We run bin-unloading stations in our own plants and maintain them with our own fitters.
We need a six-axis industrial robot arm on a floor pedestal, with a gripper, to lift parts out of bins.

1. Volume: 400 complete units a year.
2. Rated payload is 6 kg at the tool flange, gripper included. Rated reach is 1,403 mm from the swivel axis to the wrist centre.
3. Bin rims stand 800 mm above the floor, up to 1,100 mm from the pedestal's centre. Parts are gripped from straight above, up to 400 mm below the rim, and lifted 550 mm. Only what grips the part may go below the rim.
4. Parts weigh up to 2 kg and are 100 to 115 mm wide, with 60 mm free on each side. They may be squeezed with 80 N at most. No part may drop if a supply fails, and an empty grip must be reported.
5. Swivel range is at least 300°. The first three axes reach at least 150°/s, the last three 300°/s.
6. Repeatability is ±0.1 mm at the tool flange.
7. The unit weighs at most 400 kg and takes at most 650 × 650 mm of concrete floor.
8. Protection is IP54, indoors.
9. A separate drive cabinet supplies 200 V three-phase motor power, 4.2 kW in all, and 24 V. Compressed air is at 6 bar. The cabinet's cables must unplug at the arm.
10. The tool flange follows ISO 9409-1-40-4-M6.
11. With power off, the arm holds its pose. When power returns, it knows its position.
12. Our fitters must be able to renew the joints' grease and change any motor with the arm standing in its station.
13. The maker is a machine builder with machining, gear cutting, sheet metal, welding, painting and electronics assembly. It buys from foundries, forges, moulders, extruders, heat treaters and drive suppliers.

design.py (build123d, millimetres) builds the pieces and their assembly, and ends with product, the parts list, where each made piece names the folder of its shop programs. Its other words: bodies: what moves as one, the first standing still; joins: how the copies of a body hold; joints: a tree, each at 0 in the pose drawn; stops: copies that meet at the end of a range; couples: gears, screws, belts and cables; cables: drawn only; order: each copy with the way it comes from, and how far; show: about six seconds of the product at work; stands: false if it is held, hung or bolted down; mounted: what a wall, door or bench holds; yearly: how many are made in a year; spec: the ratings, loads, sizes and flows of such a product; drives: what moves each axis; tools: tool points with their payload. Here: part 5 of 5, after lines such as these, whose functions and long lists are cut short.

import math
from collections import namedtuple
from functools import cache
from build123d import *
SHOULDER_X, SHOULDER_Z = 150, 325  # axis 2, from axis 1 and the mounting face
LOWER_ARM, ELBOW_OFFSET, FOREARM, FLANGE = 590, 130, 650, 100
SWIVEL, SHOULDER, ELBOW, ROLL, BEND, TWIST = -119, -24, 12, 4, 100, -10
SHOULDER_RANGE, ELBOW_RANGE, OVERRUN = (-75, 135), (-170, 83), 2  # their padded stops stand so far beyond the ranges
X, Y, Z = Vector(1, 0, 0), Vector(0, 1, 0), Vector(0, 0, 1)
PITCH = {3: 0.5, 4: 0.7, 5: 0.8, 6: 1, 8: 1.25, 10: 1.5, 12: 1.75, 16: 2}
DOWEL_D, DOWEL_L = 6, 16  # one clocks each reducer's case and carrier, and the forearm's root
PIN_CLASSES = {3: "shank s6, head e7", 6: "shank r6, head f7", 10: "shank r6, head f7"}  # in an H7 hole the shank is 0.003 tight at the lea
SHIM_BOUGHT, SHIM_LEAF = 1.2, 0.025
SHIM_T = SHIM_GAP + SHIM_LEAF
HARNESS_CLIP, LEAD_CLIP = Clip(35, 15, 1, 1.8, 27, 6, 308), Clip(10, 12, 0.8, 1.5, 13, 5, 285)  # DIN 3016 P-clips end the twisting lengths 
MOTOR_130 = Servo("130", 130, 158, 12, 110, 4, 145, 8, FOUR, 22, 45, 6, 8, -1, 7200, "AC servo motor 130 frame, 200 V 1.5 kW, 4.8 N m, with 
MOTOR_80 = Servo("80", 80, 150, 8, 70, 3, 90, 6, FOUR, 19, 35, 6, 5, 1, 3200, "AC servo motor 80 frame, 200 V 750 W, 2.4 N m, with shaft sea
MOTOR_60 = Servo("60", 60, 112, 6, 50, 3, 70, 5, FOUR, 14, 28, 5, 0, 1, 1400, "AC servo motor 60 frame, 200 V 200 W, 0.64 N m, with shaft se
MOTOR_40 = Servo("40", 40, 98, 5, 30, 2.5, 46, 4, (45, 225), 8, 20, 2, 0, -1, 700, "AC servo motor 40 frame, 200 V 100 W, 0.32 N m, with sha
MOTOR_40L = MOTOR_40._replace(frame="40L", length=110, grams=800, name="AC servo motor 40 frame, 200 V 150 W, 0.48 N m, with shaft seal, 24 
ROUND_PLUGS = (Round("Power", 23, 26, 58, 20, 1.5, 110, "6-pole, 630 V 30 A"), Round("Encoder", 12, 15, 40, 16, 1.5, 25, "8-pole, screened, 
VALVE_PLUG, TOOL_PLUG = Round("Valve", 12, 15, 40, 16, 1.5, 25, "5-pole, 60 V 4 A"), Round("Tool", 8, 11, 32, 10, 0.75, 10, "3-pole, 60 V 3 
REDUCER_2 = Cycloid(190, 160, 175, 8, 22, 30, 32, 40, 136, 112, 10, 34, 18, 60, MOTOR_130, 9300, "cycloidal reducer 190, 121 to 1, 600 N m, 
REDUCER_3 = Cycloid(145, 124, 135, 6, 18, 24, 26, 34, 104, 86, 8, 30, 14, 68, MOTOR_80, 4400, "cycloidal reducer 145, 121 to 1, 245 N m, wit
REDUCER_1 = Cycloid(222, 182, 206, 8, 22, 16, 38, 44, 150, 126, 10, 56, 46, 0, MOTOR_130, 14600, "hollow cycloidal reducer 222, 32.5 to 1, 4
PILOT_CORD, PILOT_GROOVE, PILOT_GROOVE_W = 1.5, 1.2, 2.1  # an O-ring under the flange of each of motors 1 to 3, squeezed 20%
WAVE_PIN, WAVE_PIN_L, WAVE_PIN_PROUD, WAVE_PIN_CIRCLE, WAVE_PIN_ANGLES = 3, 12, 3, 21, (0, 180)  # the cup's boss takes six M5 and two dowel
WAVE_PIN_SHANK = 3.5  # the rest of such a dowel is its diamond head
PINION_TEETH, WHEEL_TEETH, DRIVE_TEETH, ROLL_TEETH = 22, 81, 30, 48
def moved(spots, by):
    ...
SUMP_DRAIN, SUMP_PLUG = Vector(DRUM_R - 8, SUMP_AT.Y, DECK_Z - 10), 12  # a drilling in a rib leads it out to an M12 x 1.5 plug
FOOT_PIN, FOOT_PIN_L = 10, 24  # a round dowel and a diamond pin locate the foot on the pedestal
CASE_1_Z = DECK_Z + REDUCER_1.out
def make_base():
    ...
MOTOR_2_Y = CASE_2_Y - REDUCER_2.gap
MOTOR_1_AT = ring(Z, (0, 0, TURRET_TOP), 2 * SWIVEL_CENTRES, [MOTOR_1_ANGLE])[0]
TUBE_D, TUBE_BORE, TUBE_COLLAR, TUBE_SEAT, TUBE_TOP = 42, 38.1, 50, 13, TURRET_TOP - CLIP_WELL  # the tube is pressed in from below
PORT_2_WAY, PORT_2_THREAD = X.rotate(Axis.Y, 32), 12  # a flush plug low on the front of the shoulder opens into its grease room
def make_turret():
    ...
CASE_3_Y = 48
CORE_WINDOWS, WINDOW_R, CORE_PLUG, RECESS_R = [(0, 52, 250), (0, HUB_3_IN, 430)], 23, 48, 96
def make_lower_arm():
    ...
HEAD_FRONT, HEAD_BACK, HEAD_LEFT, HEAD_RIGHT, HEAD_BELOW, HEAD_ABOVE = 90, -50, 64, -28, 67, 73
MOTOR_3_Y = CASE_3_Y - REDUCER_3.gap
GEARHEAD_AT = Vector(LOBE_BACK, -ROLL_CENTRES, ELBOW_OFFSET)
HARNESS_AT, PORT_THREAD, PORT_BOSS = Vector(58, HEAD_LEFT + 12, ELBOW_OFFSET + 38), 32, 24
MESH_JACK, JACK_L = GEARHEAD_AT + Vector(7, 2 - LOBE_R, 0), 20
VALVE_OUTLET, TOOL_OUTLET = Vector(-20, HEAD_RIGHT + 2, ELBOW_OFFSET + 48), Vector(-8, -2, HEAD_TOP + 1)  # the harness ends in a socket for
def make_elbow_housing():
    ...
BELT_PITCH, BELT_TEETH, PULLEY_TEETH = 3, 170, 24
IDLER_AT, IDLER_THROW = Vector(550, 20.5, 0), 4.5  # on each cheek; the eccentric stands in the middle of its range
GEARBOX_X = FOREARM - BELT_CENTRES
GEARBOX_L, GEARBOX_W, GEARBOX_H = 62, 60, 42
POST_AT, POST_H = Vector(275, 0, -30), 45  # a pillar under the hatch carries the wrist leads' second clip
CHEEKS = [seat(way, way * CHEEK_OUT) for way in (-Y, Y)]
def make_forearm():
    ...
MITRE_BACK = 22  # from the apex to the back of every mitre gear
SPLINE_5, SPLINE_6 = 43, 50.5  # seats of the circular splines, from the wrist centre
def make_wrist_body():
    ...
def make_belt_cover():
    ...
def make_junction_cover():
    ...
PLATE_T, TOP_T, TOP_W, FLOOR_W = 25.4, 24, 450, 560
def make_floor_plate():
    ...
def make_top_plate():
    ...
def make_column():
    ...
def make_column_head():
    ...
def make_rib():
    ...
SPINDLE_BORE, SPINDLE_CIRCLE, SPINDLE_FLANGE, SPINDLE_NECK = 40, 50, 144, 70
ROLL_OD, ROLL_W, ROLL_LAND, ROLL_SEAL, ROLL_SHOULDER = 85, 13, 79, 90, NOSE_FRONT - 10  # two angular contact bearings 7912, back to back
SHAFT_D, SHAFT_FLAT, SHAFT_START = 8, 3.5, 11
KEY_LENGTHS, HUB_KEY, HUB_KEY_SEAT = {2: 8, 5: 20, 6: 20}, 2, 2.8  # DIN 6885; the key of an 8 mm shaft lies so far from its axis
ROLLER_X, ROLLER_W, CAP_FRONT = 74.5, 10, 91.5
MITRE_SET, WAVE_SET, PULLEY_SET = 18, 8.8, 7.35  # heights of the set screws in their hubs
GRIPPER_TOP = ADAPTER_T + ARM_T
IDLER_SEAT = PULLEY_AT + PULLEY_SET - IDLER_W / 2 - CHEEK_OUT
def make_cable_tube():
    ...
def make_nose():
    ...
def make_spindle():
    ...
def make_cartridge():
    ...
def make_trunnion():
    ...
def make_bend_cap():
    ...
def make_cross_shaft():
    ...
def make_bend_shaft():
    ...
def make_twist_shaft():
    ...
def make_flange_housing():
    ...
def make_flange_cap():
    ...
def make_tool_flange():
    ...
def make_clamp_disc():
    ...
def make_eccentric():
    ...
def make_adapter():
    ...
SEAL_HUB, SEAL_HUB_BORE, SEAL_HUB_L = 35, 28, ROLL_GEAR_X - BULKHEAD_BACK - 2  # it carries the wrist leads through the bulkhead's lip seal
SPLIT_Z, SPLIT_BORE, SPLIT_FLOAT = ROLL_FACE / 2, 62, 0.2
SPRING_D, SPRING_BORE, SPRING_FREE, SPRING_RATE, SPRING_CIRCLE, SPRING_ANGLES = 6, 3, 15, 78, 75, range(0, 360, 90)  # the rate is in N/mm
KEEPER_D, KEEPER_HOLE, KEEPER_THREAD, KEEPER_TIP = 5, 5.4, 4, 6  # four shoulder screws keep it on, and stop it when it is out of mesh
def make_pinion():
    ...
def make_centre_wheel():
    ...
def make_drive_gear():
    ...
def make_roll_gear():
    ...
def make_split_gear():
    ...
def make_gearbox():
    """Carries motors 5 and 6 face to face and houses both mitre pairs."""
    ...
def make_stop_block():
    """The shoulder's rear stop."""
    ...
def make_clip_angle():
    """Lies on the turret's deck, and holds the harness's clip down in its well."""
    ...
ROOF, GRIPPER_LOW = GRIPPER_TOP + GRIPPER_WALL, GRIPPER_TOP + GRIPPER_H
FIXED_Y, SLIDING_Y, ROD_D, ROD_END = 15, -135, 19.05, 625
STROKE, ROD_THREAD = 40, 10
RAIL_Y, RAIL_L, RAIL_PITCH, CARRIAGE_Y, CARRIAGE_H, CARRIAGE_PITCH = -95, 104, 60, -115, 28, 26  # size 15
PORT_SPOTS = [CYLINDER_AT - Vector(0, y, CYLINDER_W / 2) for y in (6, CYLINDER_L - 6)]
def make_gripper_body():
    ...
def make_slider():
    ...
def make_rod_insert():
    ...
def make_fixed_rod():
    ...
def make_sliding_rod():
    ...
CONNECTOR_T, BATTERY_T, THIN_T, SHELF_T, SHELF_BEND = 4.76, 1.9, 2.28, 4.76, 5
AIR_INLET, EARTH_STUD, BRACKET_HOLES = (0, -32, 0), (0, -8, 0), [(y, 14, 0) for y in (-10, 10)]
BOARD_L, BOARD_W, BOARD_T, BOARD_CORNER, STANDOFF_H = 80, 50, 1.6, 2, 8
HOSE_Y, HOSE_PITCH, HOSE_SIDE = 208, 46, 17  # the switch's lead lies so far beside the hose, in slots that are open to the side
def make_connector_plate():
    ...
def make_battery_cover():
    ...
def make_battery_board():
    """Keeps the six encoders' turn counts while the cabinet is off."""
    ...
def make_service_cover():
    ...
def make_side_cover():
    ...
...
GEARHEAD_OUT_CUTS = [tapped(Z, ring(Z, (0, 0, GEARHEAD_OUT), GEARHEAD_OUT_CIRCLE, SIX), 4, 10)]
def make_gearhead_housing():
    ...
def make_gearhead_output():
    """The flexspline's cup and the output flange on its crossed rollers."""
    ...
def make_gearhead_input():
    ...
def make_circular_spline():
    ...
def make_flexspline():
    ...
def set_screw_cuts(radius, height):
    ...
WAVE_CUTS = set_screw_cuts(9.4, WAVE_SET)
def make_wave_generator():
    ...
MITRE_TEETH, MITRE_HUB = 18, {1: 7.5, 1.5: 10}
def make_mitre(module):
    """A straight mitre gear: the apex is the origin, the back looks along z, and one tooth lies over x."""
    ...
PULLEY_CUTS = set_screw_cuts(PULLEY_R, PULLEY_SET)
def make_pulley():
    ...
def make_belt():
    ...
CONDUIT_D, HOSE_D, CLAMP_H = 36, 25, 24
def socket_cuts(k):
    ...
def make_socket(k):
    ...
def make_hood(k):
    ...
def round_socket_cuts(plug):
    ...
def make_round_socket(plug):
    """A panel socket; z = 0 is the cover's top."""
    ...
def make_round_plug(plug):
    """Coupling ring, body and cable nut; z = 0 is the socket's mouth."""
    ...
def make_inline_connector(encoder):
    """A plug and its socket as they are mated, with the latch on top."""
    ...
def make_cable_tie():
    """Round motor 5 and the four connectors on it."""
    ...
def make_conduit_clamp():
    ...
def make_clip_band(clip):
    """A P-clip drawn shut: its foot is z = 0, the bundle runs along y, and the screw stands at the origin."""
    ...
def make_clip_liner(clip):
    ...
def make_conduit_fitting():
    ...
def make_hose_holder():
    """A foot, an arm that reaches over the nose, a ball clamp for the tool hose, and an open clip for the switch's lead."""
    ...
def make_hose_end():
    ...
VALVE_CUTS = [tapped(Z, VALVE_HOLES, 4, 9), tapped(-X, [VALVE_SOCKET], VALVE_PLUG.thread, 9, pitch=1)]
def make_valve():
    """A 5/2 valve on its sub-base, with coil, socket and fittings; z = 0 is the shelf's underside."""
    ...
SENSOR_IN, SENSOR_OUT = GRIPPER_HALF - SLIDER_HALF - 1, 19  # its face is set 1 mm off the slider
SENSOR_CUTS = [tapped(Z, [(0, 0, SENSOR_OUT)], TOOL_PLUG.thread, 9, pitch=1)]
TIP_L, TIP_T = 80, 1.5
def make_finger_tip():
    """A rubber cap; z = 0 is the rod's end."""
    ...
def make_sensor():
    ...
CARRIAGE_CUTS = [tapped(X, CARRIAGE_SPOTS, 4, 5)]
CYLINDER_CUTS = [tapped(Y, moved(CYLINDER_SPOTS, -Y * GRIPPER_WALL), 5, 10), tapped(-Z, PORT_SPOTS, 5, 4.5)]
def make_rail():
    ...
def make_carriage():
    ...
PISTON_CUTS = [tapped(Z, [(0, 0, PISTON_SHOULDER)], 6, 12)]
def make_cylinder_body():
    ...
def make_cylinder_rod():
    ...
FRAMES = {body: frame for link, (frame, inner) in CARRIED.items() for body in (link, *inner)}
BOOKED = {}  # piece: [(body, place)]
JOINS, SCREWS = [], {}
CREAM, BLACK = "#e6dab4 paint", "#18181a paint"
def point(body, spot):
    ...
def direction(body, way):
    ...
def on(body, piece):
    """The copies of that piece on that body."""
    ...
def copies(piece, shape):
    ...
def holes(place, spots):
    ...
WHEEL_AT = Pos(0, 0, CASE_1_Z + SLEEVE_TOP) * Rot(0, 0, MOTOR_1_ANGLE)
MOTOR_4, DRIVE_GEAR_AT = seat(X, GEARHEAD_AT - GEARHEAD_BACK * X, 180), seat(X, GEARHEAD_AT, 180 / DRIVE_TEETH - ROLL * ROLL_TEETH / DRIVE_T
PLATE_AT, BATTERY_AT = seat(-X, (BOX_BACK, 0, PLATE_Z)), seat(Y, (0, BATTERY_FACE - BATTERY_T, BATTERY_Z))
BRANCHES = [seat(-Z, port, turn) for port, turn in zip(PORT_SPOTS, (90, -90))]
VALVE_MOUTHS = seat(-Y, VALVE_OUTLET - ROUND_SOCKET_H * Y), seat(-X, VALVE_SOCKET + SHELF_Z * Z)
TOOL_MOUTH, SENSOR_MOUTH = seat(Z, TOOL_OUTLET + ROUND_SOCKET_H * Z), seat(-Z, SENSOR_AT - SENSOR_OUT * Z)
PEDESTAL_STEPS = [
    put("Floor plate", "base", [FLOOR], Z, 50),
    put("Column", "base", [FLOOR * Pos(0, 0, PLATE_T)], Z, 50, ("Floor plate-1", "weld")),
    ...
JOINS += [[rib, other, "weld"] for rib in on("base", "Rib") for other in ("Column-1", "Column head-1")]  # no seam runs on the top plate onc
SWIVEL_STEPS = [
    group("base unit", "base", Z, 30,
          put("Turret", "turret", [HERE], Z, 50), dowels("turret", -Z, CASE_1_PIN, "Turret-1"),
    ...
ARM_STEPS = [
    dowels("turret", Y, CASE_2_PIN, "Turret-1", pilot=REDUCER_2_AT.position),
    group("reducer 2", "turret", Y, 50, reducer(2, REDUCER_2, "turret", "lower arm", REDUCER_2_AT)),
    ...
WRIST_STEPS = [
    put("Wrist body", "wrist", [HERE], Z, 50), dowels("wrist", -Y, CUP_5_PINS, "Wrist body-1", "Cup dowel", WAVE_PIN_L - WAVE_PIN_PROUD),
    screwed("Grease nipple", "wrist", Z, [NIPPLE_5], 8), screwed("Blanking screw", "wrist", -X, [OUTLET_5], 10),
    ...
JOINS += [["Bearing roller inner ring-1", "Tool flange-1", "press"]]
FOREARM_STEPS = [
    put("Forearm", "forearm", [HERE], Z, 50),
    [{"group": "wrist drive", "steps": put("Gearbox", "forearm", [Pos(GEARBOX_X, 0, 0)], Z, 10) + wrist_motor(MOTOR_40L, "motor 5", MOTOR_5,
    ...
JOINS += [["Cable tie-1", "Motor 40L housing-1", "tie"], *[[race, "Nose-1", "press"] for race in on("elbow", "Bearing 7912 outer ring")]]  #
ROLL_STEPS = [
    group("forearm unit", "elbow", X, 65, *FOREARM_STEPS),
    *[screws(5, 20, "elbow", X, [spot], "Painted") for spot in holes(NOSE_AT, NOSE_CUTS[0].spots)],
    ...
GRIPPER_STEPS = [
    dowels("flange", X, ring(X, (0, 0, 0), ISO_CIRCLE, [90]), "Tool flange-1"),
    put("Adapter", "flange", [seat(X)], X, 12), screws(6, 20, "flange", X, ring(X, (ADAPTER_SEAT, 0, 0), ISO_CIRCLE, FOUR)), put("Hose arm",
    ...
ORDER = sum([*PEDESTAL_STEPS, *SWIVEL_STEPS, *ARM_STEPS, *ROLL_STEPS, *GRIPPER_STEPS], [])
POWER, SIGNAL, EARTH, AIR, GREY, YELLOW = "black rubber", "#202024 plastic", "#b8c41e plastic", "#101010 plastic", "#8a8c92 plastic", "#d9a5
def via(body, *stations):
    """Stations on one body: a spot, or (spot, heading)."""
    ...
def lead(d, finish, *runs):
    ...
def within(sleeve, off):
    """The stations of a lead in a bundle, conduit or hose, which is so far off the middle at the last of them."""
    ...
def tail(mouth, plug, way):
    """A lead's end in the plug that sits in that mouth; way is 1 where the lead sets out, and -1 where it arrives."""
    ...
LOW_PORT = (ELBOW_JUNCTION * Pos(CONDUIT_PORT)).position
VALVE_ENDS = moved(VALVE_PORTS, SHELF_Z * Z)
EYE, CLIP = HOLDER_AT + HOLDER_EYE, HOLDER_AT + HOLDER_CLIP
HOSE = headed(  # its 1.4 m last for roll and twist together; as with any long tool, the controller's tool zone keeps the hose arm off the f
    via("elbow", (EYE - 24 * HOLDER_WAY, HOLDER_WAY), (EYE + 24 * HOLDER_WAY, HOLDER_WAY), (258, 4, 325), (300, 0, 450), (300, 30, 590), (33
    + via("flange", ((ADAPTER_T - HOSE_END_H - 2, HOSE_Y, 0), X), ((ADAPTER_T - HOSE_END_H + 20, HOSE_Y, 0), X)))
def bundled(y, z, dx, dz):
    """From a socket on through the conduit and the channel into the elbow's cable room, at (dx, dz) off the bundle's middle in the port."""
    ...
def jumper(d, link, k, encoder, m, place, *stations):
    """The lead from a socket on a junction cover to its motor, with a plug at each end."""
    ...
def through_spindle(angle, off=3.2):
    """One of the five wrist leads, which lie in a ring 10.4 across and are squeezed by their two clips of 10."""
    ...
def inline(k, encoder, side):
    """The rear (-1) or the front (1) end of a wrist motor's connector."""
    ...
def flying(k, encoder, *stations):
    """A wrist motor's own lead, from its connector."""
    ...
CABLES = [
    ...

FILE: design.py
    jumper(5, "elbow", 1, 0, MOTOR_60, MOTOR_4, (-199, -20, 134), (-182, -80, 90), (-150, -112, 48), (-120, -121, 38)),
    jumper(4, "elbow", 1, 1, MOTOR_60, MOTOR_4, (-190, 20, 121), (-186, -30, 118), (-168, -90, 80), (-142, -113, 64)),
    # to motors 5 and 6
    lead(4, POWER, bundled(50, 76, -7, 5), through_spindle(99), via("forearm", (304, -11, 29), (326, -2, 31.5), inline(0, 0, -1))),
    lead(4, SIGNAL, bundled(-36, 66, 5, 6.5), through_spindle(20), via("forearm", (300, -7, 31), (322, 7, 33), inline(0, 1, -1))),
    lead(4, POWER, bundled(44, 84, -8, -4), through_spindle(222), via("forearm", inline(1, 0, -1))),
    lead(4, SIGNAL, bundled(-36, 76, 0.5, -1), through_spindle(301), via("forearm", (306, -12, 22), (328, -8, 24), inline(1, 1, -1))),
    flying(0, 0, (397, -4, 33), ((384, -13, 41), -X), (348, 4, 40), (332, 17, 33)),
    flying(0, 1, (396, 22, 33), ((384, 30, 41), -X), (345, 20, 41), (310, 19, 34)),
    flying(1, 0, (408, -16, 33), (450, 6, 37), (505, 22, 28)),
    flying(1, 1, (408, 2, 32), (450, 14, 35), (520, 28, 30)),
    # air and signals for the gripper
    lead(6, AIR, via("base", (holes(PLATE_AT, moved([AIR_INLET], -16 * Z))[0], X)), bundled(0, 0, -4.5, 0.5)[1:],
         via("elbow", (-14, 27, 170), (-60, 17, 148), (LOW_PORT + 14 * Z, -Z), (LOW_PORT - 16 * Z, -Z), (-100, 20, 5), (-76, 18, -78), (-5, 16, -158), (48, 8, -180), (68, -30, -160), (VALVE_ENDS[2], Z))),
    lead(4, SIGNAL, bundled(-50, 86, -2, -3.5), via("elbow", (-10, 22, 186), (VALVE_OUTLET + 8 * Y, -Y))),  # the harness ends in the elbow's two sockets
    lead(4, SIGNAL, bundled(-36, 86, 1, -7), via("elbow", (0, 21, 172), (TOOL_OUTLET - 8 * Z, Z))),
    lead(4, SIGNAL, via("elbow", tail(VALVE_MOUTHS[0], VALVE_PLUG, 1), (-24, -124, 140), (-46, -112, 45), (-58, -66, -40), (-44, -8, -88), tail(VALVE_MOUTHS[1], VALVE_PLUG, -1))),  # to the valve's coil and pressure switch
    lead(4, GREY,  # the switch's lead has a plug at each end; it runs from the holder's clip in a loop of its own, and is then tied along the hose
         via("elbow", tail(TOOL_MOUTH, TOOL_PLUG, 1), (18, -12, 270), (66, -24, 248), (115, -21, 220), (CLIP - 7 * X, X), (CLIP + 7 * X, X), (235, -8, 196), (284, -4, 244), (360, -4, 256), (464, -10, 262),
             (510, -20, 380), (420, 10, 590)),
         within(HOSE, Vector(direction("flange", -HOSE_SIDE * Z)))[5:],
         via("flange", ((GRIPPER_TOP + 4, HOSE_Y, -HOSE_SIDE), X), (74, 178, -22), (88, 116, -54), (84, 10, -104), (76, -76, -122), tail(SENSOR_MOUTH, TOOL_PLUG, -1))),
    lead(HOSE_D, YELLOW, HOSE),
    *[lead(4, AIR, via("elbow", (end, -Z), (44, end.Y + 6, -142), (-30, -44 - 6 * k, -104), (-72, -40 - 5 * k, -20), (-70 + 6 * k, -38, 90), (-58 + 6 * k, -38, 188), (20, -12 + 8 * k, 226)),
           within(HOSE, Vector(direction("flange", (0, 6 * k - 3, 0)))),
           via("flange", ((GRIPPER_TOP + 4, HOSE_Y - 3 + 6 * k, 0), X), (80 + 6 * k, 180 + 4 * k, -6), (88 + 6 * k, 120, -40), (port + Vector(2 + 6 * k, 22, -66 - 6 * k), -Y),
               *[(port - (BRANCH_L + z) * Z, Z) for z in (1, -10)]))
      for k, (end, port) in enumerate(zip(VALVE_ENDS, PORT_SPOTS))],
    lead(4, AIR, via("flange", *[(holes(place, [(BRANCH_REACH - 6, 0, BRANCH_AT)])[0], -Y) for place in BRANCHES])),  # the pilot tube: air that opens the rods also opens the check valve
]

if __name__ == "__main__":
    assembly = Compound(children=[
        *copies("Floor plate", make_floor_plate()),  # Floor plate
        *copies("Column", make_column()),  # Column
        *copies("Column head", make_column_head()),  # Column head
        *copies("Top plate", make_top_plate()),  # Top plate
        *copies("Rib", make_rib()),  # Rib
        *copies("Floor anchor", make_anchor()),  # Floor anchor
        *copies("Foot dowel", make_pin(FOOT_PIN, FOOT_PIN_L)),  # Foot dowel
        *copies("Foot diamond pin", make_diamond_pin(FOOT_PIN, FOOT_PIN_L, FOOT_PIN_L / 2)),  # Foot diamond pin
        *copies("Turret", make_turret()),  # Turret
        *copies("Dowel", make_diamond_pin(DOWEL_D, DOWEL_L, DOWEL_L / 2)),  # Dowel
        *copies("O-ring 177", make_o_ring(177, O_RING)),  # O-ring 177
        *copies("Reducer 1 case", make_reducer_case(REDUCER_1)),  # Reducer 1 case
        *copies("Reducer 1 carrier", make_reducer_carrier(REDUCER_1)),  # Reducer 1 carrier
        *copies("Reducer 1 input sleeve", make_input_sleeve()),  # Reducer 1 input sleeve
        *copies("Centre wheel", make_centre_wheel()),  # Centre wheel
        *copies("Stop pad", make_stop_pad()),  # Stop pad
        *copies("Base", make_base()),  # Base
        *copies("Seal 42", make_seal(*SEALS["tube"])),  # Seal 42
        *copies("Base washer", make_sleeve(17, 30, 3)),  # Base washer
        *copies("Base bolt", make_base_bolt()),  # Base bolt
        *copies("Motor 130 housing", make_motor_housing(MOTOR_130)),  # Motor 130 housing
        *copies("Motor 130 stator", make_motor_stator(MOTOR_130)),  # Motor 130 stator
        *copies("Motor 130 brake", make_motor_brake(MOTOR_130)),  # Motor 130 brake
        *copies("Motor 130 encoder", make_motor_encoder(MOTOR_130)),  # Motor 130 encoder
        *copies("Motor 130 bearing", make_motor_bearing(MOTOR_130)),  # Motor 130 bearing
        *copies("Motor 130 rotor", make_motor_rotor(MOTOR_130)),  # Motor 130 rotor
        *copies("Key 6", make_key(6)),  # Key 6
        *copies("O-ring 110", make_o_ring(110, PILOT_CORD)),  # O-ring 110
        *copies("Pinion", make_pinion()),  # Pinion
        *copies("End washer", make_sleeve(9, 28, 3)),  # End washer
        *copies("Power plug", make_round_plug(ROUND_PLUGS[0])),  # Power plug
        *copies("Encoder plug", make_round_plug(ROUND_PLUGS[1])),  # Encoder plug
        *copies("Cable tube", make_cable_tube()),  # Cable tube
        *copies("Tube bush", make_edge_bush(TUBE_BORE, TUBE_D - 0.5)),  # Tube bush
        *copies("Grease nipple", make_nipple()),  # Grease nipple
        *copies("Drain plug", make_plug(10, 8, 14)),  # Drain plug
        *copies("Flush plug", make_set_screw(PORT_2_THREAD, 10)),  # Flush plug
        *copies("Sump plug", make_plug(SUMP_PLUG, 12, 17)),  # Sump plug
        *copies("Battery cover", make_battery_cover()),  # Battery cover
        *copies("Standoff", make_sleeve(3, 4.2, STANDOFF_H)),  # Standoff
        *copies("Battery board", make_battery_board()),  # Battery board
        *copies("Connector plate", make_connector_plate()),  # Connector plate
        *copies("Socket", make_socket(0)),  # Socket
        *copies("Power socket", make_socket(1)),  # Power socket
        *copies("Air inlet", make_air_inlet()),  # Air inlet
        *copies("Earth lug", make_lug()),  # Earth lug
        *copies("Earth stud", make_cap_screw(4, 6)),  # Earth stud
        *copies("Clamp bracket", make_clamp_bracket()),  # Clamp bracket
        *copies("Conduit clamp", make_conduit_clamp()),  # Conduit clamp
        *copies("Plug hood", make_hood(0)),  # Plug hood
        *copies("Power hood", make_hood(1)),  # Power hood
        *copies("Clip angle", make_clip_angle()),  # Clip angle
        *copies("P-clip 35 band", make_clip_band(HARNESS_CLIP)),  # P-clip 35 band
        *copies("P-clip 35 liner", make_clip_liner(HARNESS_CLIP)),  # P-clip 35 liner
        *copies("Junction cover", make_junction_cover()),  # Junction cover
        *copies("Power outlet", make_round_socket(ROUND_PLUGS[0])),  # Power outlet
        *copies("Encoder outlet", make_round_socket(ROUND_PLUGS[1])),  # Encoder outlet
        *copies("Conduit fitting", make_conduit_fitting()),  # Conduit fitting
        *copies("Stop block", make_stop_block()),  # Stop block
        *copies("O-ring 155", make_o_ring(155, O_RING)),  # O-ring 155
        *copies("Reducer 2 case", make_reducer_case(REDUCER_2)),  # Reducer 2 case
        *copies("Reducer 2 carrier", make_reducer_carrier(REDUCER_2)),  # Reducer 2 carrier
        *copies("Reducer 2 input gear", make_input_gear(REDUCER_2)),  # Reducer 2 input gear
        *copies("Lower arm", make_lower_arm()),  # Lower arm
        *copies("Core plug", make_core_plug()),  # Core plug
        *copies("Buffer", make_stop_pad()),  # Buffer
        *copies("Washer M10", make_sleeve(10.5, 18, WASHER_T)),  # Washer M10
        *copies("Blanking screw", make_set_screw(8, 8)),  # Blanking screw
        *copies("Elbow housing", make_elbow_housing()),  # Elbow housing
        *copies("Seal 35", make_seal(*SEALS["support"])),  # Seal 35
        *copies("O-ring 119", make_o_ring(119, O_RING)),  # O-ring 119
        *copies("Reducer 3 case", make_reducer_case(REDUCER_3)),  # Reducer 3 case
        *copies("Reducer 3 carrier", make_reducer_carrier(REDUCER_3)),  # Reducer 3 carrier
        *copies("Motor 80 housing", make_motor_housing(MOTOR_80)),  # Motor 80 housing
        *copies("Motor 80 stator", make_motor_stator(MOTOR_80)),  # Motor 80 stator
        *copies("Motor 80 brake", make_motor_brake(MOTOR_80)),  # Motor 80 brake
        *copies("Motor 80 encoder", make_motor_encoder(MOTOR_80)),  # Motor 80 encoder
        *copies("Motor 80 bearing", make_motor_bearing(MOTOR_80)),  # Motor 80 bearing
        *copies("Motor 80 rotor", make_motor_rotor(MOTOR_80)),  # Motor 80 rotor
        *copies("O-ring 70", make_o_ring(70, PILOT_CORD)),  # O-ring 70
        *copies("Reducer 3 input gear", make_input_gear(REDUCER_3)),  # Reducer 3 input gear
        *copies("Washer M8", make_sleeve(8.4, 15, WASHER_T)),  # Washer M8
        *copies("Wrist body", make_wrist_body()),  # Wrist body
        *copies("Cup dowel", make_diamond_pin(WAVE_PIN, WAVE_PIN_L, WAVE_PIN_SHANK)),  # Cup dowel
        *copies("Twist shaft", make_twist_shaft()),  # Twist shaft
        *copies("Key 2", make_key(2)),  # Key 2
        *copies("Twist wave generator", make_wave_generator()),  # Twist wave generator
        *copies("Set screw", make_set_screw(3, 4)),  # Set screw
        *copies("Retainer", make_retainer()),  # Retainer
        *copies("Bearing 608 outer ring", make_small_ring("608", outer=True)),  # Bearing 608 outer ring
        *copies("Bearing 608 inner ring", make_small_ring("608", outer=False)),  # Bearing 608 inner ring
        *copies("Mitre gear", make_mitre(1)),  # Mitre gear
        *copies("Flange housing", make_flange_housing()),  # Flange housing
        *copies("Clamp disc", make_clamp_disc()),  # Clamp disc
        *copies("Bearing roller outer ring", make_roller_ring(outer=True)),  # Bearing roller outer ring
        *copies("Bearing roller inner ring", make_roller_ring(outer=False)),  # Bearing roller inner ring
        *copies("Tool flange", make_tool_flange()),  # Tool flange
        *copies("Flange shim", make_sleeve(ROLLER[0] + 0.1, 48, SHIM_T)),  # Flange shim
        *copies("Twist flexspline", make_flexspline()),  # Twist flexspline
        *copies("Twist circular spline", make_circular_spline()),  # Twist circular spline
        *copies("Flange cap", make_flange_cap()),  # Flange cap
        *copies("Seal 50", make_seal(*SEALS["flange"])),  # Seal 50
        *copies("Bearing 685 outer ring", make_small_ring("685", outer=True)),  # Bearing 685 outer ring
        *copies("Bearing 685 inner ring", make_small_ring("685", outer=False)),  # Bearing 685 inner ring
        *copies("Bearing 6812 outer ring", make_thin_ring(BEARINGS["6812"], outer=True)),  # Bearing 6812 outer ring
        *copies("Bearing 6812 inner ring", make_thin_ring(BEARINGS["6812"], outer=False)),  # Bearing 6812 inner ring
        *copies("Bearing 6812 balls", make_balls(BEARINGS["6812"], 28)),  # Bearing 6812 balls
        *copies("Seal 65", make_seal(*SEALS["bend"])),  # Seal 65
        *copies("Bend shim", make_sleeve(37, 41.9, SHIM_T)),  # Bend shim
        *copies("Bearing 6806 outer ring", make_thin_ring(BEARINGS["6806"], outer=True)),  # Bearing 6806 outer ring
        *copies("Bearing 6806 inner ring", make_thin_ring(BEARINGS["6806"], outer=False)),  # Bearing 6806 inner ring
        *copies("Bearing 6806 balls", make_balls(BEARINGS["6806"], 20)),  # Bearing 6806 balls
        *copies("Forearm", make_forearm()),  # Forearm
        *copies("Gearbox", make_gearbox()),  # Gearbox
        *copies("Motor 40L housing", make_motor_housing(MOTOR_40L)),  # Motor 40L housing
        *copies("Motor 40L stator", make_motor_stator(MOTOR_40L)),  # Motor 40L stator
        *copies("Motor 40L brake", make_motor_brake(MOTOR_40L)),  # Motor 40L brake
        *copies("Motor 40L encoder", make_motor_encoder(MOTOR_40L)),  # Motor 40L encoder
        *copies("Motor 40L bearing", make_motor_bearing(MOTOR_40L)),  # Motor 40L bearing
        *copies("Motor 40L rotor", make_motor_rotor(MOTOR_40L)),  # Motor 40L rotor
        *copies("Mitre spacer", make_sleeve(SHAFT_D, 12, GEARBOX_L / 2 - MITRE_BACK - motor_front(MOTOR_40))),  # Mitre spacer
        *copies("Large mitre gear", make_mitre(1.5)),  # Large mitre gear
        *copies("Motor 40 housing", make_motor_housing(MOTOR_40)),  # Motor 40 housing
        *copies("Motor 40 stator", make_motor_stator(MOTOR_40)),  # Motor 40 stator
        *copies("Motor 40 brake", make_motor_brake(MOTOR_40)),  # Motor 40 brake
        *copies("Motor 40 encoder", make_motor_encoder(MOTOR_40)),  # Motor 40 encoder
        *copies("Motor 40 bearing", make_motor_bearing(MOTOR_40)),  # Motor 40 bearing
        *copies("Motor 40 rotor", make_motor_rotor(MOTOR_40)),  # Motor 40 rotor
        *copies("Cartridge", make_cartridge()),  # Cartridge
        *copies("Bearing 688 outer ring", make_small_ring("688", outer=True)),  # Bearing 688 outer ring
        *copies("Bearing 688 inner ring", make_small_ring("688", outer=False)),  # Bearing 688 inner ring
        *copies("Seal 8", make_seal(*FAST_SEALS["cross"])),  # Seal 8
        *copies("Cross shaft", make_cross_shaft()),  # Cross shaft
        *copies("Pulley", make_pulley()),  # Pulley
        *copies("Clip pillar", make_clip_pillar()),  # Clip pillar
        *copies("P-clip 10 band", make_clip_band(LEAD_CLIP)),  # P-clip 10 band
        *copies("P-clip 10 liner", make_clip_liner(LEAD_CLIP)),  # P-clip 10 liner
        *copies("Power connector", make_inline_connector(0)),  # Power connector
        *copies("Encoder connector", make_inline_connector(1)),  # Encoder connector
        *copies("Cable tie", make_cable_tie()),  # Cable tie
        *copies("Trunnion", make_trunnion()),  # Trunnion
        *copies("Bend flexspline", make_flexspline()),  # Bend flexspline
        *copies("Bend circular spline", make_circular_spline()),  # Bend circular spline
        *copies("Bend shaft", make_bend_shaft()),  # Bend shaft
        *copies("Bend wave generator", make_wave_generator()),  # Bend wave generator
        *copies("Bend cap", make_bend_cap()),  # Bend cap
        *copies("Seal 10", make_seal(*FAST_SEALS["bend"])),  # Seal 10
        *copies("Belt", make_belt()),  # Belt
        *copies("Eccentric", make_eccentric()),  # Eccentric
        *copies("Bearing 6003 outer ring", make_small_ring("6003", outer=True)),  # Bearing 6003 outer ring
        *copies("Bearing 6003 inner ring", make_small_ring("6003", outer=False)),  # Bearing 6003 inner ring
        *copies("Belt cover", make_belt_cover()),  # Belt cover
        *copies("Service cover", make_service_cover()),  # Service cover
        *copies("Spindle", make_spindle()),  # Spindle
        *copies("Cable grommet", make_sleeve(25, SPINDLE_BORE, 10)),  # Cable grommet
        *copies("Nose", make_nose()),  # Nose
        *copies("Roll shim", make_sleeve(ROLL_LAND, ROLL_OD - 0.1, SHIM_T)),  # Roll shim
        *copies("Bearing 7912 outer ring", make_thin_ring(BEARINGS["7912"], outer=True, angular=True)),  # Bearing 7912 outer ring
        *copies("Bearing 7912 inner ring", make_thin_ring(BEARINGS["7912"], outer=False)),  # Bearing 7912 inner ring
        *copies("Bearing 7912 balls", make_balls(BEARINGS["7912"], 26)),  # Bearing 7912 balls
        *copies("Seal 70", make_seal(*SEALS["roll"])),  # Seal 70
        *copies("Roll gear", make_roll_gear()),  # Roll gear
        *copies("Die spring", make_die_spring()),  # Die spring
        *copies("Split gear", make_split_gear()),  # Split gear
        *copies("Shoulder screw", make_shoulder_screw()),  # Shoulder screw
        *copies("Hub bush", make_edge_bush(SEAL_HUB_BORE, SEAL_HUB - 2)),  # Hub bush
        *copies("Gearhead housing", make_gearhead_housing()),  # Gearhead housing
        *copies("Gearhead output", make_gearhead_output()),  # Gearhead output
        *copies("Gearhead input", make_gearhead_input()),  # Gearhead input
        *copies("Drive gear", make_drive_gear()),  # Drive gear
        *copies("Jack screw", make_set_screw(6, JACK_L)),  # Jack screw
        *copies("Lock nut", make_lock_nut(6, 10)),  # Lock nut
        *copies("Motor 60 housing", make_motor_housing(MOTOR_60)),  # Motor 60 housing
        *copies("Motor 60 stator", make_motor_stator(MOTOR_60)),  # Motor 60 stator
        *copies("Motor 60 brake", make_motor_brake(MOTOR_60)),  # Motor 60 brake
        *copies("Motor 60 encoder", make_motor_encoder(MOTOR_60)),  # Motor 60 encoder
        *copies("Motor 60 bearing", make_motor_bearing(MOTOR_60)),  # Motor 60 bearing
        *copies("Motor 60 rotor", make_motor_rotor(MOTOR_60)),  # Motor 60 rotor
        *copies("Key 5", make_key(5)),  # Key 5
        *copies("Gland M32", make_gland(PORT_THREAD, 34, 6, 15)),  # Gland M32
        *copies("Valve outlet", make_round_socket(VALVE_PLUG)),  # Valve outlet
        *copies("Valve plug", make_round_plug(VALVE_PLUG)),  # Valve plug
        *copies("Tool outlet", make_round_socket(TOOL_PLUG)),  # Tool outlet
        *copies("Tool plug", make_round_plug(TOOL_PLUG)),  # Tool plug
        *copies("Side cover", make_side_cover()),  # Side cover
        *copies("Hose holder", make_hose_holder()),  # Hose holder
        *copies("Valve shelf", make_valve_shelf()),  # Valve shelf
        *copies("Valve", make_valve()),  # Valve
        *copies("Adapter", make_adapter()),  # Adapter
        *copies("Hose arm", make_hose_arm()),  # Hose arm
        *copies("Gripper body", make_gripper_body()),  # Gripper body
        *copies("Rail", make_rail()),  # Rail
        *copies("Carriage", make_carriage()),  # Carriage
        *copies("Cylinder", make_cylinder_body()),  # Cylinder
        *copies("Piston rod", make_cylinder_rod()),  # Piston rod
        *copies("Piston stud", make_stud(6, 20)),  # Piston stud
        *copies("Slider", make_slider()),  # Slider
        *copies("Air fitting", make_branch_fitting(10)),  # Air fitting
        *copies("Check valve", make_branch_fitting(14)),  # Check valve
        *copies("Sensor", make_sensor()),  # Sensor
        *copies("Sensor nut", make_lock_nut(8, 13)),  # Sensor nut
        *copies("Finger plate", make_finger_plate()),  # Finger plate
        *copies("Stud", make_stud(ROD_THREAD, 30)),  # Stud
        *copies("Fixed rod", make_fixed_rod()),  # Fixed rod
        *copies("Sliding rod", make_sliding_rod()),  # Sliding rod
        *copies("Rod insert", make_rod_insert()),  # Rod insert
        *copies("Finger tip", make_finger_tip()),  # Finger tip
        *copies("Hose end", make_hose_end()),  # Hose end
        *copies("Button screw M3x8", make_button_screw(3, 8)),  # Button screw M3x8
        *copies("Button screw M4x8", make_button_screw(4, 8)),  # Button screw M4x8
        *copies("Button screw M4x10", make_button_screw(4, 10)),  # Button screw M4x10
        *copies("Button screw M4x25", make_button_screw(4, 25)),  # Button screw M4x25
        *copies("Button screw M8x20", make_button_screw(8, 20)),  # Button screw M8x20
        *copies("Cap screw M3x10", make_cap_screw(3, 10)),  # Cap screw M3x10
        *copies("Cap screw M3x12", make_cap_screw(3, 12)),  # Cap screw M3x12
        *copies("Cap screw M4x10", make_cap_screw(4, 10)),  # Cap screw M4x10
        *copies("Cap screw M4x12", make_cap_screw(4, 12)),  # Cap screw M4x12
        *copies("Cap screw M4x16", make_cap_screw(4, 16)),  # Cap screw M4x16
        *copies("Cap screw M4x25", make_cap_screw(4, 25)),  # Cap screw M4x25
        *copies("Cap screw M4x30", make_cap_screw(4, 30)),  # Cap screw M4x30
        *copies("Cap screw M4x50", make_cap_screw(4, 50)),  # Cap screw M4x50
        *copies("Cap screw M5x10", make_cap_screw(5, 10)),  # Cap screw M5x10
        *copies("Cap screw M5x12", make_cap_screw(5, 12)),  # Cap screw M5x12
        *copies("Cap screw M5x16", make_cap_screw(5, 16)),  # Cap screw M5x16
        *copies("Cap screw M5x20", make_cap_screw(5, 20)),  # Cap screw M5x20
        *copies("Cap screw M5x25", make_cap_screw(5, 25)),  # Cap screw M5x25
        *copies("Cap screw M5x55", make_cap_screw(5, 55)),  # Cap screw M5x55
        *copies("Cap screw M5x70", make_cap_screw(5, 70)),  # Cap screw M5x70
        *copies("Cap screw M6x8", make_cap_screw(6, 8)),  # Cap screw M6x8
        *copies("Cap screw M6x16", make_cap_screw(6, 16)),  # Cap screw M6x16
        *copies("Cap screw M6x20", make_cap_screw(6, 20)),  # Cap screw M6x20
        *copies("Cap screw M6x25", make_cap_screw(6, 25)),  # Cap screw M6x25
        *copies("Cap screw M6x30", make_cap_screw(6, 30)),  # Cap screw M6x30
        *copies("Cap screw M8x20", make_cap_screw(8, 20)),  # Cap screw M8x20
        *copies("Cap screw M8x25", make_cap_screw(8, 25)),  # Cap screw M8x25
        *copies("Cap screw M8x35", make_cap_screw(8, 35)),  # Cap screw M8x35
        *copies("Cap screw M8x60", make_cap_screw(8, 60)),  # Cap screw M8x60
        *copies("Cap screw M10x20", make_cap_screw(10, 20)),  # Cap screw M10x20
        *copies("Cap screw M10x35", make_cap_screw(10, 35)),  # Cap screw M10x35
        *copies("Cap screw M16x20", make_cap_screw(16, 20)),  # Cap screw M16x20
        *copies("Painted screw M5x20", make_cap_screw(5, 20)),  # Painted screw M5x20
        *copies("Painted screw M8x30", make_cap_screw(8, 30)),  # Painted screw M8x30
        *copies("Painted screw M10x35", make_cap_screw(10, 35)),  # Painted screw M10x35
        *copies("Painted screw M16x20", make_cap_screw(16, 20)),  # Painted screw M16x20
    ])

# ---------------------------------------------------------------- the product
MADE = [
    ("mild steel S235", CREAM, ["Floor plate", "Column", "Column head", "Rib", "Top plate", "Valve shelf", "Stop block"]),
    ("mild steel S235", "zinc steel", ["Connector plate", "Clamp bracket", "Clip angle", "Retainer"]),
    ("mild steel S235", BLACK, ["Battery cover", "Side cover", "Fixed rod", "Sliding rod", "Rod insert"]),
    ("ductile iron", CREAM, ["Base", "Turret"]),
    ("aluminium A356", CREAM, ["Lower arm", "Elbow housing", "Forearm", "Wrist body", "Belt cover"]),
    ("aluminium A356", BLACK, ["Junction cover"]),
    ("aluminium 5052-H32", CREAM, ["Service cover"]),
    ("aluminium 6061-T6", CREAM, ["Nose", "Flange housing", "Flange cap"]),
    ("aluminium 6061-T6", "aluminium", ["Bend cap", "Gearbox", "Hose arm"]),
    ("aluminium 6061-T6", "grey anodised aluminium", ["Cartridge"]),
    ("aluminium 6061-T6", BLACK, ["Adapter", "Gripper body", "Slider", "Finger plate"]),
    ("steel C45", CREAM, ["Spindle"]),
    ("steel C45", "steel", ["Cable tube", "Trunnion", "Eccentric", "Cross shaft", "Bend shaft", "Twist shaft", "Clamp disc"]),
    ("steel C45", "blackened steel", ["Tool flange"]),
    ("case-hardening steel 16MnCr5", "steel", ["Pinion", "Centre wheel", "Drive gear", "Roll gear", "Split gear"]),
    ("FR4", "green plastic", ["Battery board"]),
]


def sold(name, material, finish, grams, cuts=(), shank=None):
    """A bought piece; its threads are the tapped cuts and the shank (d, pitch, start, end along z)."""
    threads = [{"male": False, "d": c.d, "pitch": c.size, "from": list(spot), "to": list(spot - c.way * c.depth)} for c in cuts if c.kind == "tap" for spot in c.spots]
    threads += [{"male": True, "d": shank[0], "pitch": shank[1], "from": [0, 0, shank[2]], "to": [0, 0, shank[3]]}] if shank else []
    return {"bought": name, "material": material, "finish": finish, "grams": round(grams, 1), **({"threads": threads} if threads else {})}


MOTOR_PARTS = [("housing", "aluminium", BLACK, 0.3), ("stator", "copper", "copper", 0.34), ("brake", "steel", "steel", 0.11), ("encoder", "FR4", "green plastic", 0.01), ("bearing", "steel", "steel", 0.01), ("rotor", "steel", "steel", 0.22)]
WAVES = {"Bend": "strain wave reducer, cup component set 17, high torque type, 80 to 1, 29 N m, 56 N m peak", "Twist": "strain wave reducer, cup component set 17, 50 to 1, 16 N m"}
THIN_BEARINGS = {"6812": ("thin section bearing 60 x 78 x 10, radial, 11.4 kN", 48.6, 42.7, 11.9), "6806": ("thin section bearing 30 x 42 x 7, radial, 2.9 kN", 12.5, 10, 3.5),
                 "7912": ("angular contact ball bearing 60 x 85 x 13, 25 degrees, 18.3 kN, 17.7 kN static", 88, 72, 30)}
GEARHEAD, GUIDE, CYLINDER = "strain wave gearbox 20, 50 to 1, 25 N m, with crossed roller output and threads for a grease nipple and an outlet plug", f"profile rail and carriage 15, standard, {RAIL_L} long, 11.4 kN", f"compact air cylinder 20 x {STROKE}, inside thread M6"
HEAVY_PLUGS = [("Socket", "Plug hood", "10 B", "a 42-pole insert, 250 V 10 A"), ("Power socket", "Power hood", "16 B", "modules for 9 contacts of 40 A and 24 of 10 A, 250 V")]
BOUGHT = {
    **SCREWS,
    "Set screw": {"bought": "ISO4026 M3x4"}, "Base bolt": {"bought": "ISO4017 M16x50"}, "Base washer": {"bought": "ISO7089 M16"},
    "Stud": {"bought": "ROD M10x30"}, "Piston stud": {"bought": "ROD M6x20"}, "Standoff": {"bought": "STANDOFF M3x8"},
    "Foot dowel": {"bought": f"ISO2338 {FOOT_PIN}x{FOOT_PIN_L}"},
    **{piece: sold(f"diamond locating pin {d} x {length}, hardened and ground, {PIN_CLASSES[d]}", "steel", "ground steel", 0.005 * d * d * length)
       for piece, d, length in (("Dowel", DOWEL_D, DOWEL_L), ("Cup dowel", WAVE_PIN, WAVE_PIN_L), ("Foot diamond pin", FOOT_PIN, FOOT_PIN_L))},
    "Blanking screw": {"bought": "ISO4026 M8x8", "finish": "blackened steel"}, "Jack screw": {"bought": f"ISO4026 M6x{JACK_L}"}, "Lock nut": {"bought": "ISO4035 M6"},
    "Sensor nut": {"bought": "ISO4035 M8x1"},
    "Shoulder screw": sold(f"socket shoulder screw {KEEPER_D} x {SPLIT_Z:g}, thread M{KEEPER_THREAD}", "steel", "blackened steel", 3.3, shank=(KEEPER_THREAD, PITCH[KEEPER_THREAD], -SPLIT_Z, -SPLIT_Z - KEEPER_TIP)),
    "Die spring": sold(f"die spring {SPRING_D} x {SPRING_BORE}, free length {SPRING_FREE}, extra heavy load, {SPRING_RATE} N/mm", "spring steel", "brown paint", 1.6),
    "Clip pillar": sold(f"hexagon spacer M5 x {POST_H}, male and female", "steel", "zinc steel", 30, POST_CUTS, (5, PITCH[5], 0, -8)),
    **{f"P-clip {clip.d} {part}": sold(f"P-clip {clip.d} mm, band {clip.width} wide, rubber-lined steel, M{clip.screw} at {clip.reach} from the bundle", material, finish, share * clip.d)
       for clip in (HARNESS_CLIP, LEAD_CLIP) for part, material, finish, share in (("band", "steel", "zinc steel", 0.55), ("liner", "rubber EPDM", "black rubber", 0.13))},
    **{f"Washer M{d}": sold(f"hardened washer, small series, for M{d}, 300 HV", "steel", CREAM, 0.02 * d * d) for d in (8, 10)},
    "Mitre spacer": sold("ground spacer ring 8 x 12 x 3.5", "steel", "steel", 1.7),
    "Tube bush": sold("cable protection bush for a 38 mm bore", "TPU", "black plastic", 3), "Hub bush": sold("cable protection bush for a 28 mm bore", "TPU", "black plastic", 2),
    "Cable tie": {**sold("cable tie 4.8 x 200", "PA6", "black plastic", 1.3), "flexible": True},
    "Floor anchor": sold("wedge anchor M16 x 145, with nut and washer", "steel", "blackened steel", 140, shank=(16, 2, 0, -PLATE_T)),
    "Earth stud": {"bought": "ISO4762 M4x6"}, "Earth lug": sold("ring terminal M4 for 2.5 mm2, with serrated lock washer", "copper", "tin", 1.2),
    "Cable grommet": sold("cable grommet 40 x 10, split, for a bundle of 25", "rubber NBR", "black rubber", 9),
    "End washer": sold("large washer DIN440 M8, 28 x 3", "steel", "zinc steel", 13),
    **{f"Key {w}": sold(f"parallel key {w} x {w} x {length}, round ends", "steel C45", "steel", 0.0075 * w * w * length) for w, length in KEY_LENGTHS.items()},
    "Grease nipple": sold("cone grease nipple M6", "steel", "zinc steel", 3, shank=(6, 1, 0, -5.5)),
    "Drain plug": sold("screw plug DIN908 M10x1, steel, hexagon socket 5", "steel", "blackened steel", 7, shank=(10, 1, 0, -8)),
    "Flush plug": sold(f"pipe plug DIN906 M{PORT_2_THREAD}x1.5, steel, hexagon socket 6", "steel", "blackened steel", 7, shank=(PORT_2_THREAD, 1.5, 0, -10)),
    "Sump plug": sold(f"screw plug DIN908 M{SUMP_PLUG}x1.5, steel, hexagon socket 6", "steel", CREAM, 14, shank=(SUMP_PLUG, 1.5, 0, -12)),
    "Core plug": sold(f"cup core plug DIN443 {CORE_PLUG}, steel", "steel", CREAM, 36),
    "Stop pad": sold("rubber sleeve 24 x 32 x 16, 90 Shore A", "rubber NBR", "black rubber", 7),
    "Buffer": sold("urethane sleeve 24 x 32 x 16, 95 Shore A", "TPU", "#dcc890 plastic", 7),
    "Finger tip": sold(f"rubber end cap for 19 mm rod, {TIP_L} long", "rubber NBR", "black rubber", 11),
    **{f"{name} shim": sold(f"laminated bearing shim {bore} x {outside}, peeled to fit from {SHIM_BOUGHT} thick in leaves of {SHIM_LEAF}", "steel", "steel", grams)
       for name, bore, outside, grams in (("Roll", ROLL_LAND, ROLL_OD, 3.7), ("Bend", 37, 42, 1.5), ("Flange", 40, 48, 2.7))},
    **{f"O-ring {m.pilot}": {"bought": f"ORING {m.pilot}x{PILOT_CORD}"} for m in (MOTOR_130, MOTOR_80)},
    **{f"Motor {m.frame} {part}": sold(m.name, material, finish, share * m.grams, {"rotor": rotor_cuts(m), "housing": housing_cuts(m)}.get(part, ()))
       for m in (MOTOR_130, MOTOR_80, MOTOR_60, MOTOR_40L, MOTOR_40) for part, material, finish, share in MOTOR_PARTS},
    **{piece: entry for n, c in enumerate((REDUCER_1, REDUCER_2, REDUCER_3), 1) for piece, entry in (
        (f"Reducer {n} case", sold(c.name, "steel", "grey steel", 0.36 * c.grams)), (f"Reducer {n} carrier", sold(c.name, "steel", "steel", 0.62 * c.grams, carrier_cuts(c))),
        (f"Reducer {n} input {'sleeve' if n == 1 else 'gear'}", sold(c.name, "steel", "steel", (0.04 if n == 1 else 0.02) * c.grams, SLEEVE_CUTS if n == 1 else ())),
        (f"O-ring {c.body - 2 * O_GROOVE:g}", {"bought": f"ORING {c.body - 2 * O_GROOVE:g}x{O_RING}"}))},
    "Gearhead housing": sold(GEARHEAD, "steel", "grey steel", 620, GEARHEAD_CUTS), "Gearhead output": sold(GEARHEAD, "steel", "steel", 280, GEARHEAD_OUT_CUTS), "Gearhead input": sold(GEARHEAD, "steel", "steel", 80),
    **{f"{axis} {part}": sold(name, "alloy steel", "steel", grams, cuts) for axis, name in WAVES.items() for part, grams, cuts in (("circular spline", 75, ()), ("flexspline", 30, ()), ("wave generator", 45, WAVE_CUTS))},
    **{f"Bearing {size} {part} ring": {"bought": f"BEARING {size}"} for size in ("685", "688", "608", "6003") for part in ("outer", "inner")},
    **{f"Bearing {size} {part}": sold(name, "bearing steel", "ground steel", g) for size, (name, *grams) in THIN_BEARINGS.items() for part, g in zip(("outer ring", "inner ring", "balls"), grams)},
    **{f"Bearing roller {part} ring": sold("crossed roller bearing 40 x 65 x 10, 10.6 kN", "bearing steel", "ground steel", 80) for part in ("outer", "inner")},
    **{f"Seal {d}": sold(f"rotary shaft seal {d} x {outside} x {w}, type A, nbr", "rubber NBR", "black rubber", d / 3) for d, outside, w in SEALS.values()},
    **{f"Seal {d}": sold(f"rotary shaft seal {d} x {outside} x {w}, type A, fkm", "rubber FKM", "black rubber", d / 5) for d, outside, w in FAST_SEALS.values()},
    **{piece: sold(f"mitre gear module {module}, {MITRE_TEETH} teeth, bore 8 with keyway, hardened", "steel", "blackened steel", 14 * module ** 1.3, set_screw_cuts(MITRE_HUB[module], MITRE_SET))
       for piece, module in (("Mitre gear", 1), ("Large mitre gear", 1.5))},
    "Pulley": sold("timing pulley HTD 3M, 24 teeth, 9 mm belt, bore 8 with keyway, without hub", "aluminium", "aluminium", 12, PULLEY_CUTS),
    "Belt": {**sold(f"timing belt round-tooth 3 mm, 9 wide, endless, {BELT_PITCH * BELT_TEETH} long, {BELT_TEETH} teeth", "rubber", "black rubber", 10), "flexible": True},
    **{piece: entry for k, (socket, hood, size, insert) in enumerate(HEAVY_PLUGS) for piece, entry in (
        (socket, sold(f"heavy-duty connector, screw-locked bulkhead housing size {size} with {insert}", "aluminium", "grey paint", 170 + 60 * k, socket_cuts(k))),
        (hood, sold(f"heavy-duty connector, screw-locked hood size {size} with M25 gland and {insert}", "aluminium", "grey paint", 210 + 70 * k)))},
    **{piece: entry for plug in (*ROUND_PLUGS, VALVE_PLUG, TOOL_PLUG) for piece, entry in (
        (f"{plug.name} plug", sold(f"circular connector M{plug.thread}, keyed cable plug, {plug.poles}", "zinc", BLACK, plug.grams, shank=(plug.thread, 1, 0, -8))),
        (f"{plug.name} outlet", sold(f"circular connector M{plug.thread}, keyed panel socket with crimp contacts, {plug.poles}", "zinc", BLACK, plug.grams / 2, round_socket_cuts(plug), (plug.mount, plug.pitch, 0, -8))))},
    "Power connector": sold("latching wire-to-wire connector pair, 6-pole, coded, crimp contacts, 250 V 8 A", "PA6", "white plastic", 5),
    "Encoder connector": sold("latching wire-to-wire connector pair, 8-pole, coded, crimp contacts, 30 V 1 A", "PA6", "black plastic", 4),
    "Air inlet": sold("push-in bulkhead fitting M12 x 1, 6 mm tube, 10 bar", "brass", "nickel", 18, shank=(12, 1, 0, -10)),
    "Air fitting": sold("push-in run tee M5 with long stem, for 4 mm tube, 10 bar", "brass", "nickel", 14, shank=(5, 0.8, 0, -3.5)),
    "Check valve": sold("pilot-operated check valve M5 with long stem, for 4 mm tube, 10 bar", "brass", "nickel", 24, shank=(5, 0.8, 0, -3.5)),
    "Gland M32": sold("cable gland M32 x 1.5, short, with a reducing insert for 6 mm", "PA6", "black plastic", 16, shank=(PORT_THREAD, 1.5, 0, -8)),
    "Conduit fitting": sold("conduit fitting, straight, M32 x 1.5 for 36 mm conduit", "PA6", "black plastic", 26, shank=(PORT_THREAD, 1.5, 0, -7)),
    "Conduit clamp": sold("conduit clamp for 36 mm conduit", "PA6", "black plastic", 60),
    "Hose holder": sold("dress pack holder with ball clamp for 25 mm hose", "PA6", "black plastic", 220),
    "Hose end": sold("dress pack end clamp for 25 mm hose", "PA6", "black plastic", 80),
    "Valve": sold("solenoid valve 5/2 on sub-base, 24 V 1.5 W, 8 bar, with non-return valve, pressure regulator, pressure switch, exhaust throttles, silencer and fittings", "aluminium", BLACK, 380, VALVE_CUTS),
    "Sensor": sold("inductive proximity switch M8 x 1, 24 V, 2 mm on all metals, with one nut and an M8 connector", "stainless steel 304", "steel", 14, SENSOR_CUTS, (8, 1, 0, -SENSOR_IN)),
    "Rail": sold(GUIDE, "steel", "ground steel", 150), "Carriage": sold(GUIDE, "steel", "steel", 180, CARRIAGE_CUTS),
    "Cylinder": sold(CYLINDER, "aluminium", "aluminium", 170, CYLINDER_CUTS),
    "Piston rod": sold(CYLINDER, "stainless steel 304", "steel", 42, PISTON_CUTS),
}
GRIP_FORCE = 70  # N: the piston's ring of 236 mm2 at 3 bar; the rods and the carriage bear the full 6 bar too


def hinge(name, link, body, way, spot=(0, 0, 0), span=None, pose=0):
    """A hinge through a spot in the frame of the body that it moves; span counts from the robot's zero."""
    return {"name": name, "type": "hinge", "on": link, "moves": body, "at": point(body, spot), "axis": direction(body, way), **({"range": [end - pose for end in span]} if span else {})}


def inner(link, body, way, spot):
    return hinge(body, link, body, way, spot)


def couple(follows, drive, ratio, first, second, **how):
    """first and second are (body, piece)."""
    return {"follows": follows, "drive": drive, **({"ratio": ratio} if ratio else {}), "between": [on(*first)[0], on(*second)[0]], **how}


def drive(joint, link, n, m, rated, peak, speed, **more):
    rotor = on(f"motor {n}", f"Motor {m.frame} rotor")[0]
    return {"joint": joint, "by": [rotor.replace("rotor", "stator"), rotor], "rated": rated, "peak": peak, "speed": speed, "brake": True, **more}


product = {
    "name": "Six-axis industrial robot arm, 6 kg, on a pedestal",
    "yearly": 400,
    "pieces": {**{piece: {"folder": piece.lower().replace(" ", "_"), "material": material, "finish": finish} for material, finish, pieces in MADE for piece in pieces}, **BOUGHT},
    "bodies": {body: [name for piece in BOOKED for name in on(body, piece)] for body in FRAMES},
    "joins": JOINS,
    "joints": [  # the controller keeps all six ranges; swivel, shoulder and elbow also have padded stops just beyond them
        hinge("swivel", "base", "turret", Z, (0, 0, CASE_1_Z), (-165, 165), SWIVEL),
        hinge("shoulder", "turret", "lower arm", Y, (0, 0, 0), SHOULDER_RANGE, SHOULDER),
        hinge("elbow", "lower arm", "elbow", Y, (0, CASE_3_Y, 0), ELBOW_RANGE, ELBOW),
        hinge("roll", "elbow", "forearm", X, (HEAD_FRONT, 0, 0), (-180, 180), ROLL),
        hinge("bend", "forearm", "wrist", Y, (0, 0, 0), (-130, 130), BEND),
        hinge("twist", "wrist", "flange", X, (ROLLER_X - FLANGE, 0, 0), (-360, 360), TWIST),
        {"name": "grip", "type": "slide", "on": "flange", "moves": "finger", "at": point("finger", (ROOF, CARRIAGE_Y, 0)), "axis": direction("finger", Y), "range": [0, STROKE]},
        inner("turret", "centre wheel", Z, WHEEL_AT.position), inner("turret", "motor 1", Z, MOTOR_1_AT), inner("turret", "motor 2", Y, (SHOULDER_X, MOTOR_2_Y, SHOULDER_Z)),
        inner("elbow", "motor 3", Y, (0, MOTOR_3_Y, 0)), inner("elbow", "drive gear", X, GEARHEAD_AT), inner("elbow", "motor 4", X, MOTOR_4.position),
        inner("forearm", "bend input", Y, (FOREARM, -SPLINE_5, 0)), inner("forearm", "bend cross shaft", Y, (GEARBOX_X, -SPLINE_5, 0)), inner("forearm", "motor 5", X, (GEARBOX_X - GEARBOX_L / 2, 0, 0)),
        inner("wrist", "twist input", X, (MITRE_BACK, 0, 0)), inner("wrist", "wrist cross shaft", Y, (0, SPLINE_5, 0)),
        inner("forearm", "twist cross shaft", Y, (GEARBOX_X, SPLINE_5, 0)), inner("forearm", "motor 6", X, (GEARBOX_X + GEARBOX_L / 2, 0, 0)),
        *[inner("forearm", body, Y, (cheek * Pos(IDLER_AT + IDLER_SEAT * Z)).position) for body, cheek in zip(("bend idler", "twist idler"), CHEEKS)],
    ],
    "stops": [{"joint": "grip", "at": at, "between": ["Piston rod-1", "Cylinder-1"]} for at in (0, STROKE)],
    "couples": [
        couple("centre wheel", "swivel", -32.5, ("centre wheel", "Reducer 1 input sleeve"), ("base", "Reducer 1 carrier"), unit=True),
        couple("motor 1", "centre wheel", -WHEEL_TEETH / PINION_TEETH, ("motor 1", "Pinion"), ("centre wheel", "Centre wheel")),
        couple("motor 2", "shoulder", 121, ("motor 2", "Reducer 2 input gear"), ("lower arm", "Reducer 2 carrier"), unit=True),
        couple("motor 3", "elbow", -121, ("motor 3", "Reducer 3 input gear"), ("lower arm", "Reducer 3 carrier"), unit=True),
        couple("drive gear", "roll", -ROLL_TEETH / DRIVE_TEETH, ("drive gear", "Drive gear"), ("forearm", "Roll gear")),
        couple("motor 4", "drive gear", -50, ("motor 4", "Gearhead input"), ("drive gear", "Gearhead output"), unit=True),
        couple("bend input", "bend", -80, ("bend input", "Bend wave generator"), ("wrist", "Bend flexspline"), unit=True),
        couple("bend cross shaft", "bend input", None, ("bend cross shaft", "Pulley"), ("bend input", "Pulley"), belt="Belt-1"),
        couple("bend idler", "bend input", None, ("bend idler", "Bearing 6003 outer ring"), ("bend input", "Pulley"), belt="Belt-1", crossed=True),
        couple("motor 5", "bend cross shaft", -1, ("motor 5", "Large mitre gear"), ("bend cross shaft", "Large mitre gear")),
        couple("twist input", "twist", -50, ("twist input", "Twist wave generator"), ("flange", "Twist flexspline"), unit=True),
        couple("wrist cross shaft", "twist input", -1, ("wrist cross shaft", "Mitre gear"), ("twist input", "Mitre gear")),
        couple("twist cross shaft", "wrist cross shaft", None, ("twist cross shaft", "Pulley"), ("wrist cross shaft", "Pulley"), belt="Belt-2"),
        couple("twist idler", "wrist cross shaft", None, ("twist idler", "Bearing 6003 outer ring"), ("wrist cross shaft", "Pulley"), belt="Belt-2", crossed=True),
        couple("motor 6", "twist cross shaft", -1, ("motor 6", "Mitre gear"), ("twist cross shaft", "Mitre gear")),
    ],
    "drives": [
        drive("swivel", "turret", 1, MOTOR_130, 450, 1200, 175), drive("shoulder", "turret", 2, MOTOR_130, 460, 1380, 175), drive("elbow", "elbow", 3, MOTOR_80, 230, 610, 185),
        drive("roll", "elbow", 4, MOTOR_60, 25, 54, 330), drive("bend", "forearm", 5, MOTOR_40L, 26, 56, 360), drive("twist", "forearm", 6, MOTOR_40, 11, 32, 600, **{"with": "bend"}),
        {"joint": "grip", "by": ["Cylinder-1", "Piston rod-1"], "rated": GRIP_FORCE, "peak": GRIP_FORCE, "speed": 150},
    ],
    "tools": [{"on": "Tool flange-1", "at": point("flange", (0, 0, 0)), "payload_kg": 6}],  # the gripper takes 4 kg of it
    # Supply, all from the cabinet, which also holds the stop buttons and the contactors that they drop:
    #   200 V three-phase from its six servo amplifiers, through the power plug. On its 40 A contacts: 27 A peak to motors 1 and 2 in 1.5 mm2, 15 A to motor 3 in 1 mm2;
    #     on its 10 A contacts: 5 A to motors 4 and 5, 3 A to motor 6, in 0.35 mm2. The rated currents are a third of these
    #   24 V 4 A from its brake relays, in the same leads: one pair to each motor's brake
    #   5 V 1 A and the serial lines from the amplifiers' encoder inputs, through the signal plug: one lead to each encoder
    #   24 V 0.1 A from a digital output, through the signal plug and the elbow's valve socket: the valve's coil; 24 V and a digital input for the pressure switch in the same lead
    #   24 V and a digital input, through the signal plug and the elbow's tool socket: the gripper's switch, which is off when the rods have closed on nothing or its lead is broken
    #   3.6 V from the battery board, through a fuse and diodes onto the encoder leads, while the cabinet is off
    #   6 bar air from the inlet to the valve, whose regulator is set to 3 bar, and through the yellow hose to both ends of the gripper's cylinder; with its coil off, the rods close
    #     if the air fails or a tube tears, the check valve on the cylinder keeps the grip, and the pressure switch stops the arm
    "cables": CABLES,
    "order": ORDER,
    "show": [
        {"move": {"shoulder": 42, "elbow": -8, "bend": -24, "twist": 60}, "seconds": 1.3},
        {"move": {"grip": STROKE}, "seconds": 0.4},
        {"move": {"shoulder": 0, "elbow": -10, "bend": 0}, "seconds": 0.9},
        {"move": {"swivel": 170, "roll": 45, "twist": -60}, "seconds": 1.5},
        {"move": {"shoulder": 45, "elbow": -5, "roll": 0, "bend": -30}, "seconds": 0.9},
        {"move": {"grip": 0}, "seconds": 0.4},
        {"move": {"swivel": 0, "shoulder": 0, "elbow": 0, "bend": 0, "twist": 0}, "seconds": 1.5},
    ],
    "stands": False,
    "mounted": ["Floor plate-1", *on("base", "Floor anchor")],
    "spec": {
        "grams": 349000,
        "volts": 200, "watts": 4200, "ip": 54,
        "loads": [{"on": rod, "newtons": GRIP_FORCE, "way": direction("flange", side * Y), "at": point("flange", (ROD_END - TIP_L / 2, y, 0))} for rod, y, side in (("Fixed rod-1", FIXED_Y, 1), ("Sliding rod-1", SLIDING_Y, -1))],
        "flows": [{"of": "air", "bar": 6, "in": point("base", holes(PLATE_AT, moved([AIR_INLET], Z * (CONNECTOR_T + 15)))[0]), "out": point("flange", PORT_SPOTS[1] + 8 * Z), "bore": 2}],
    },
}
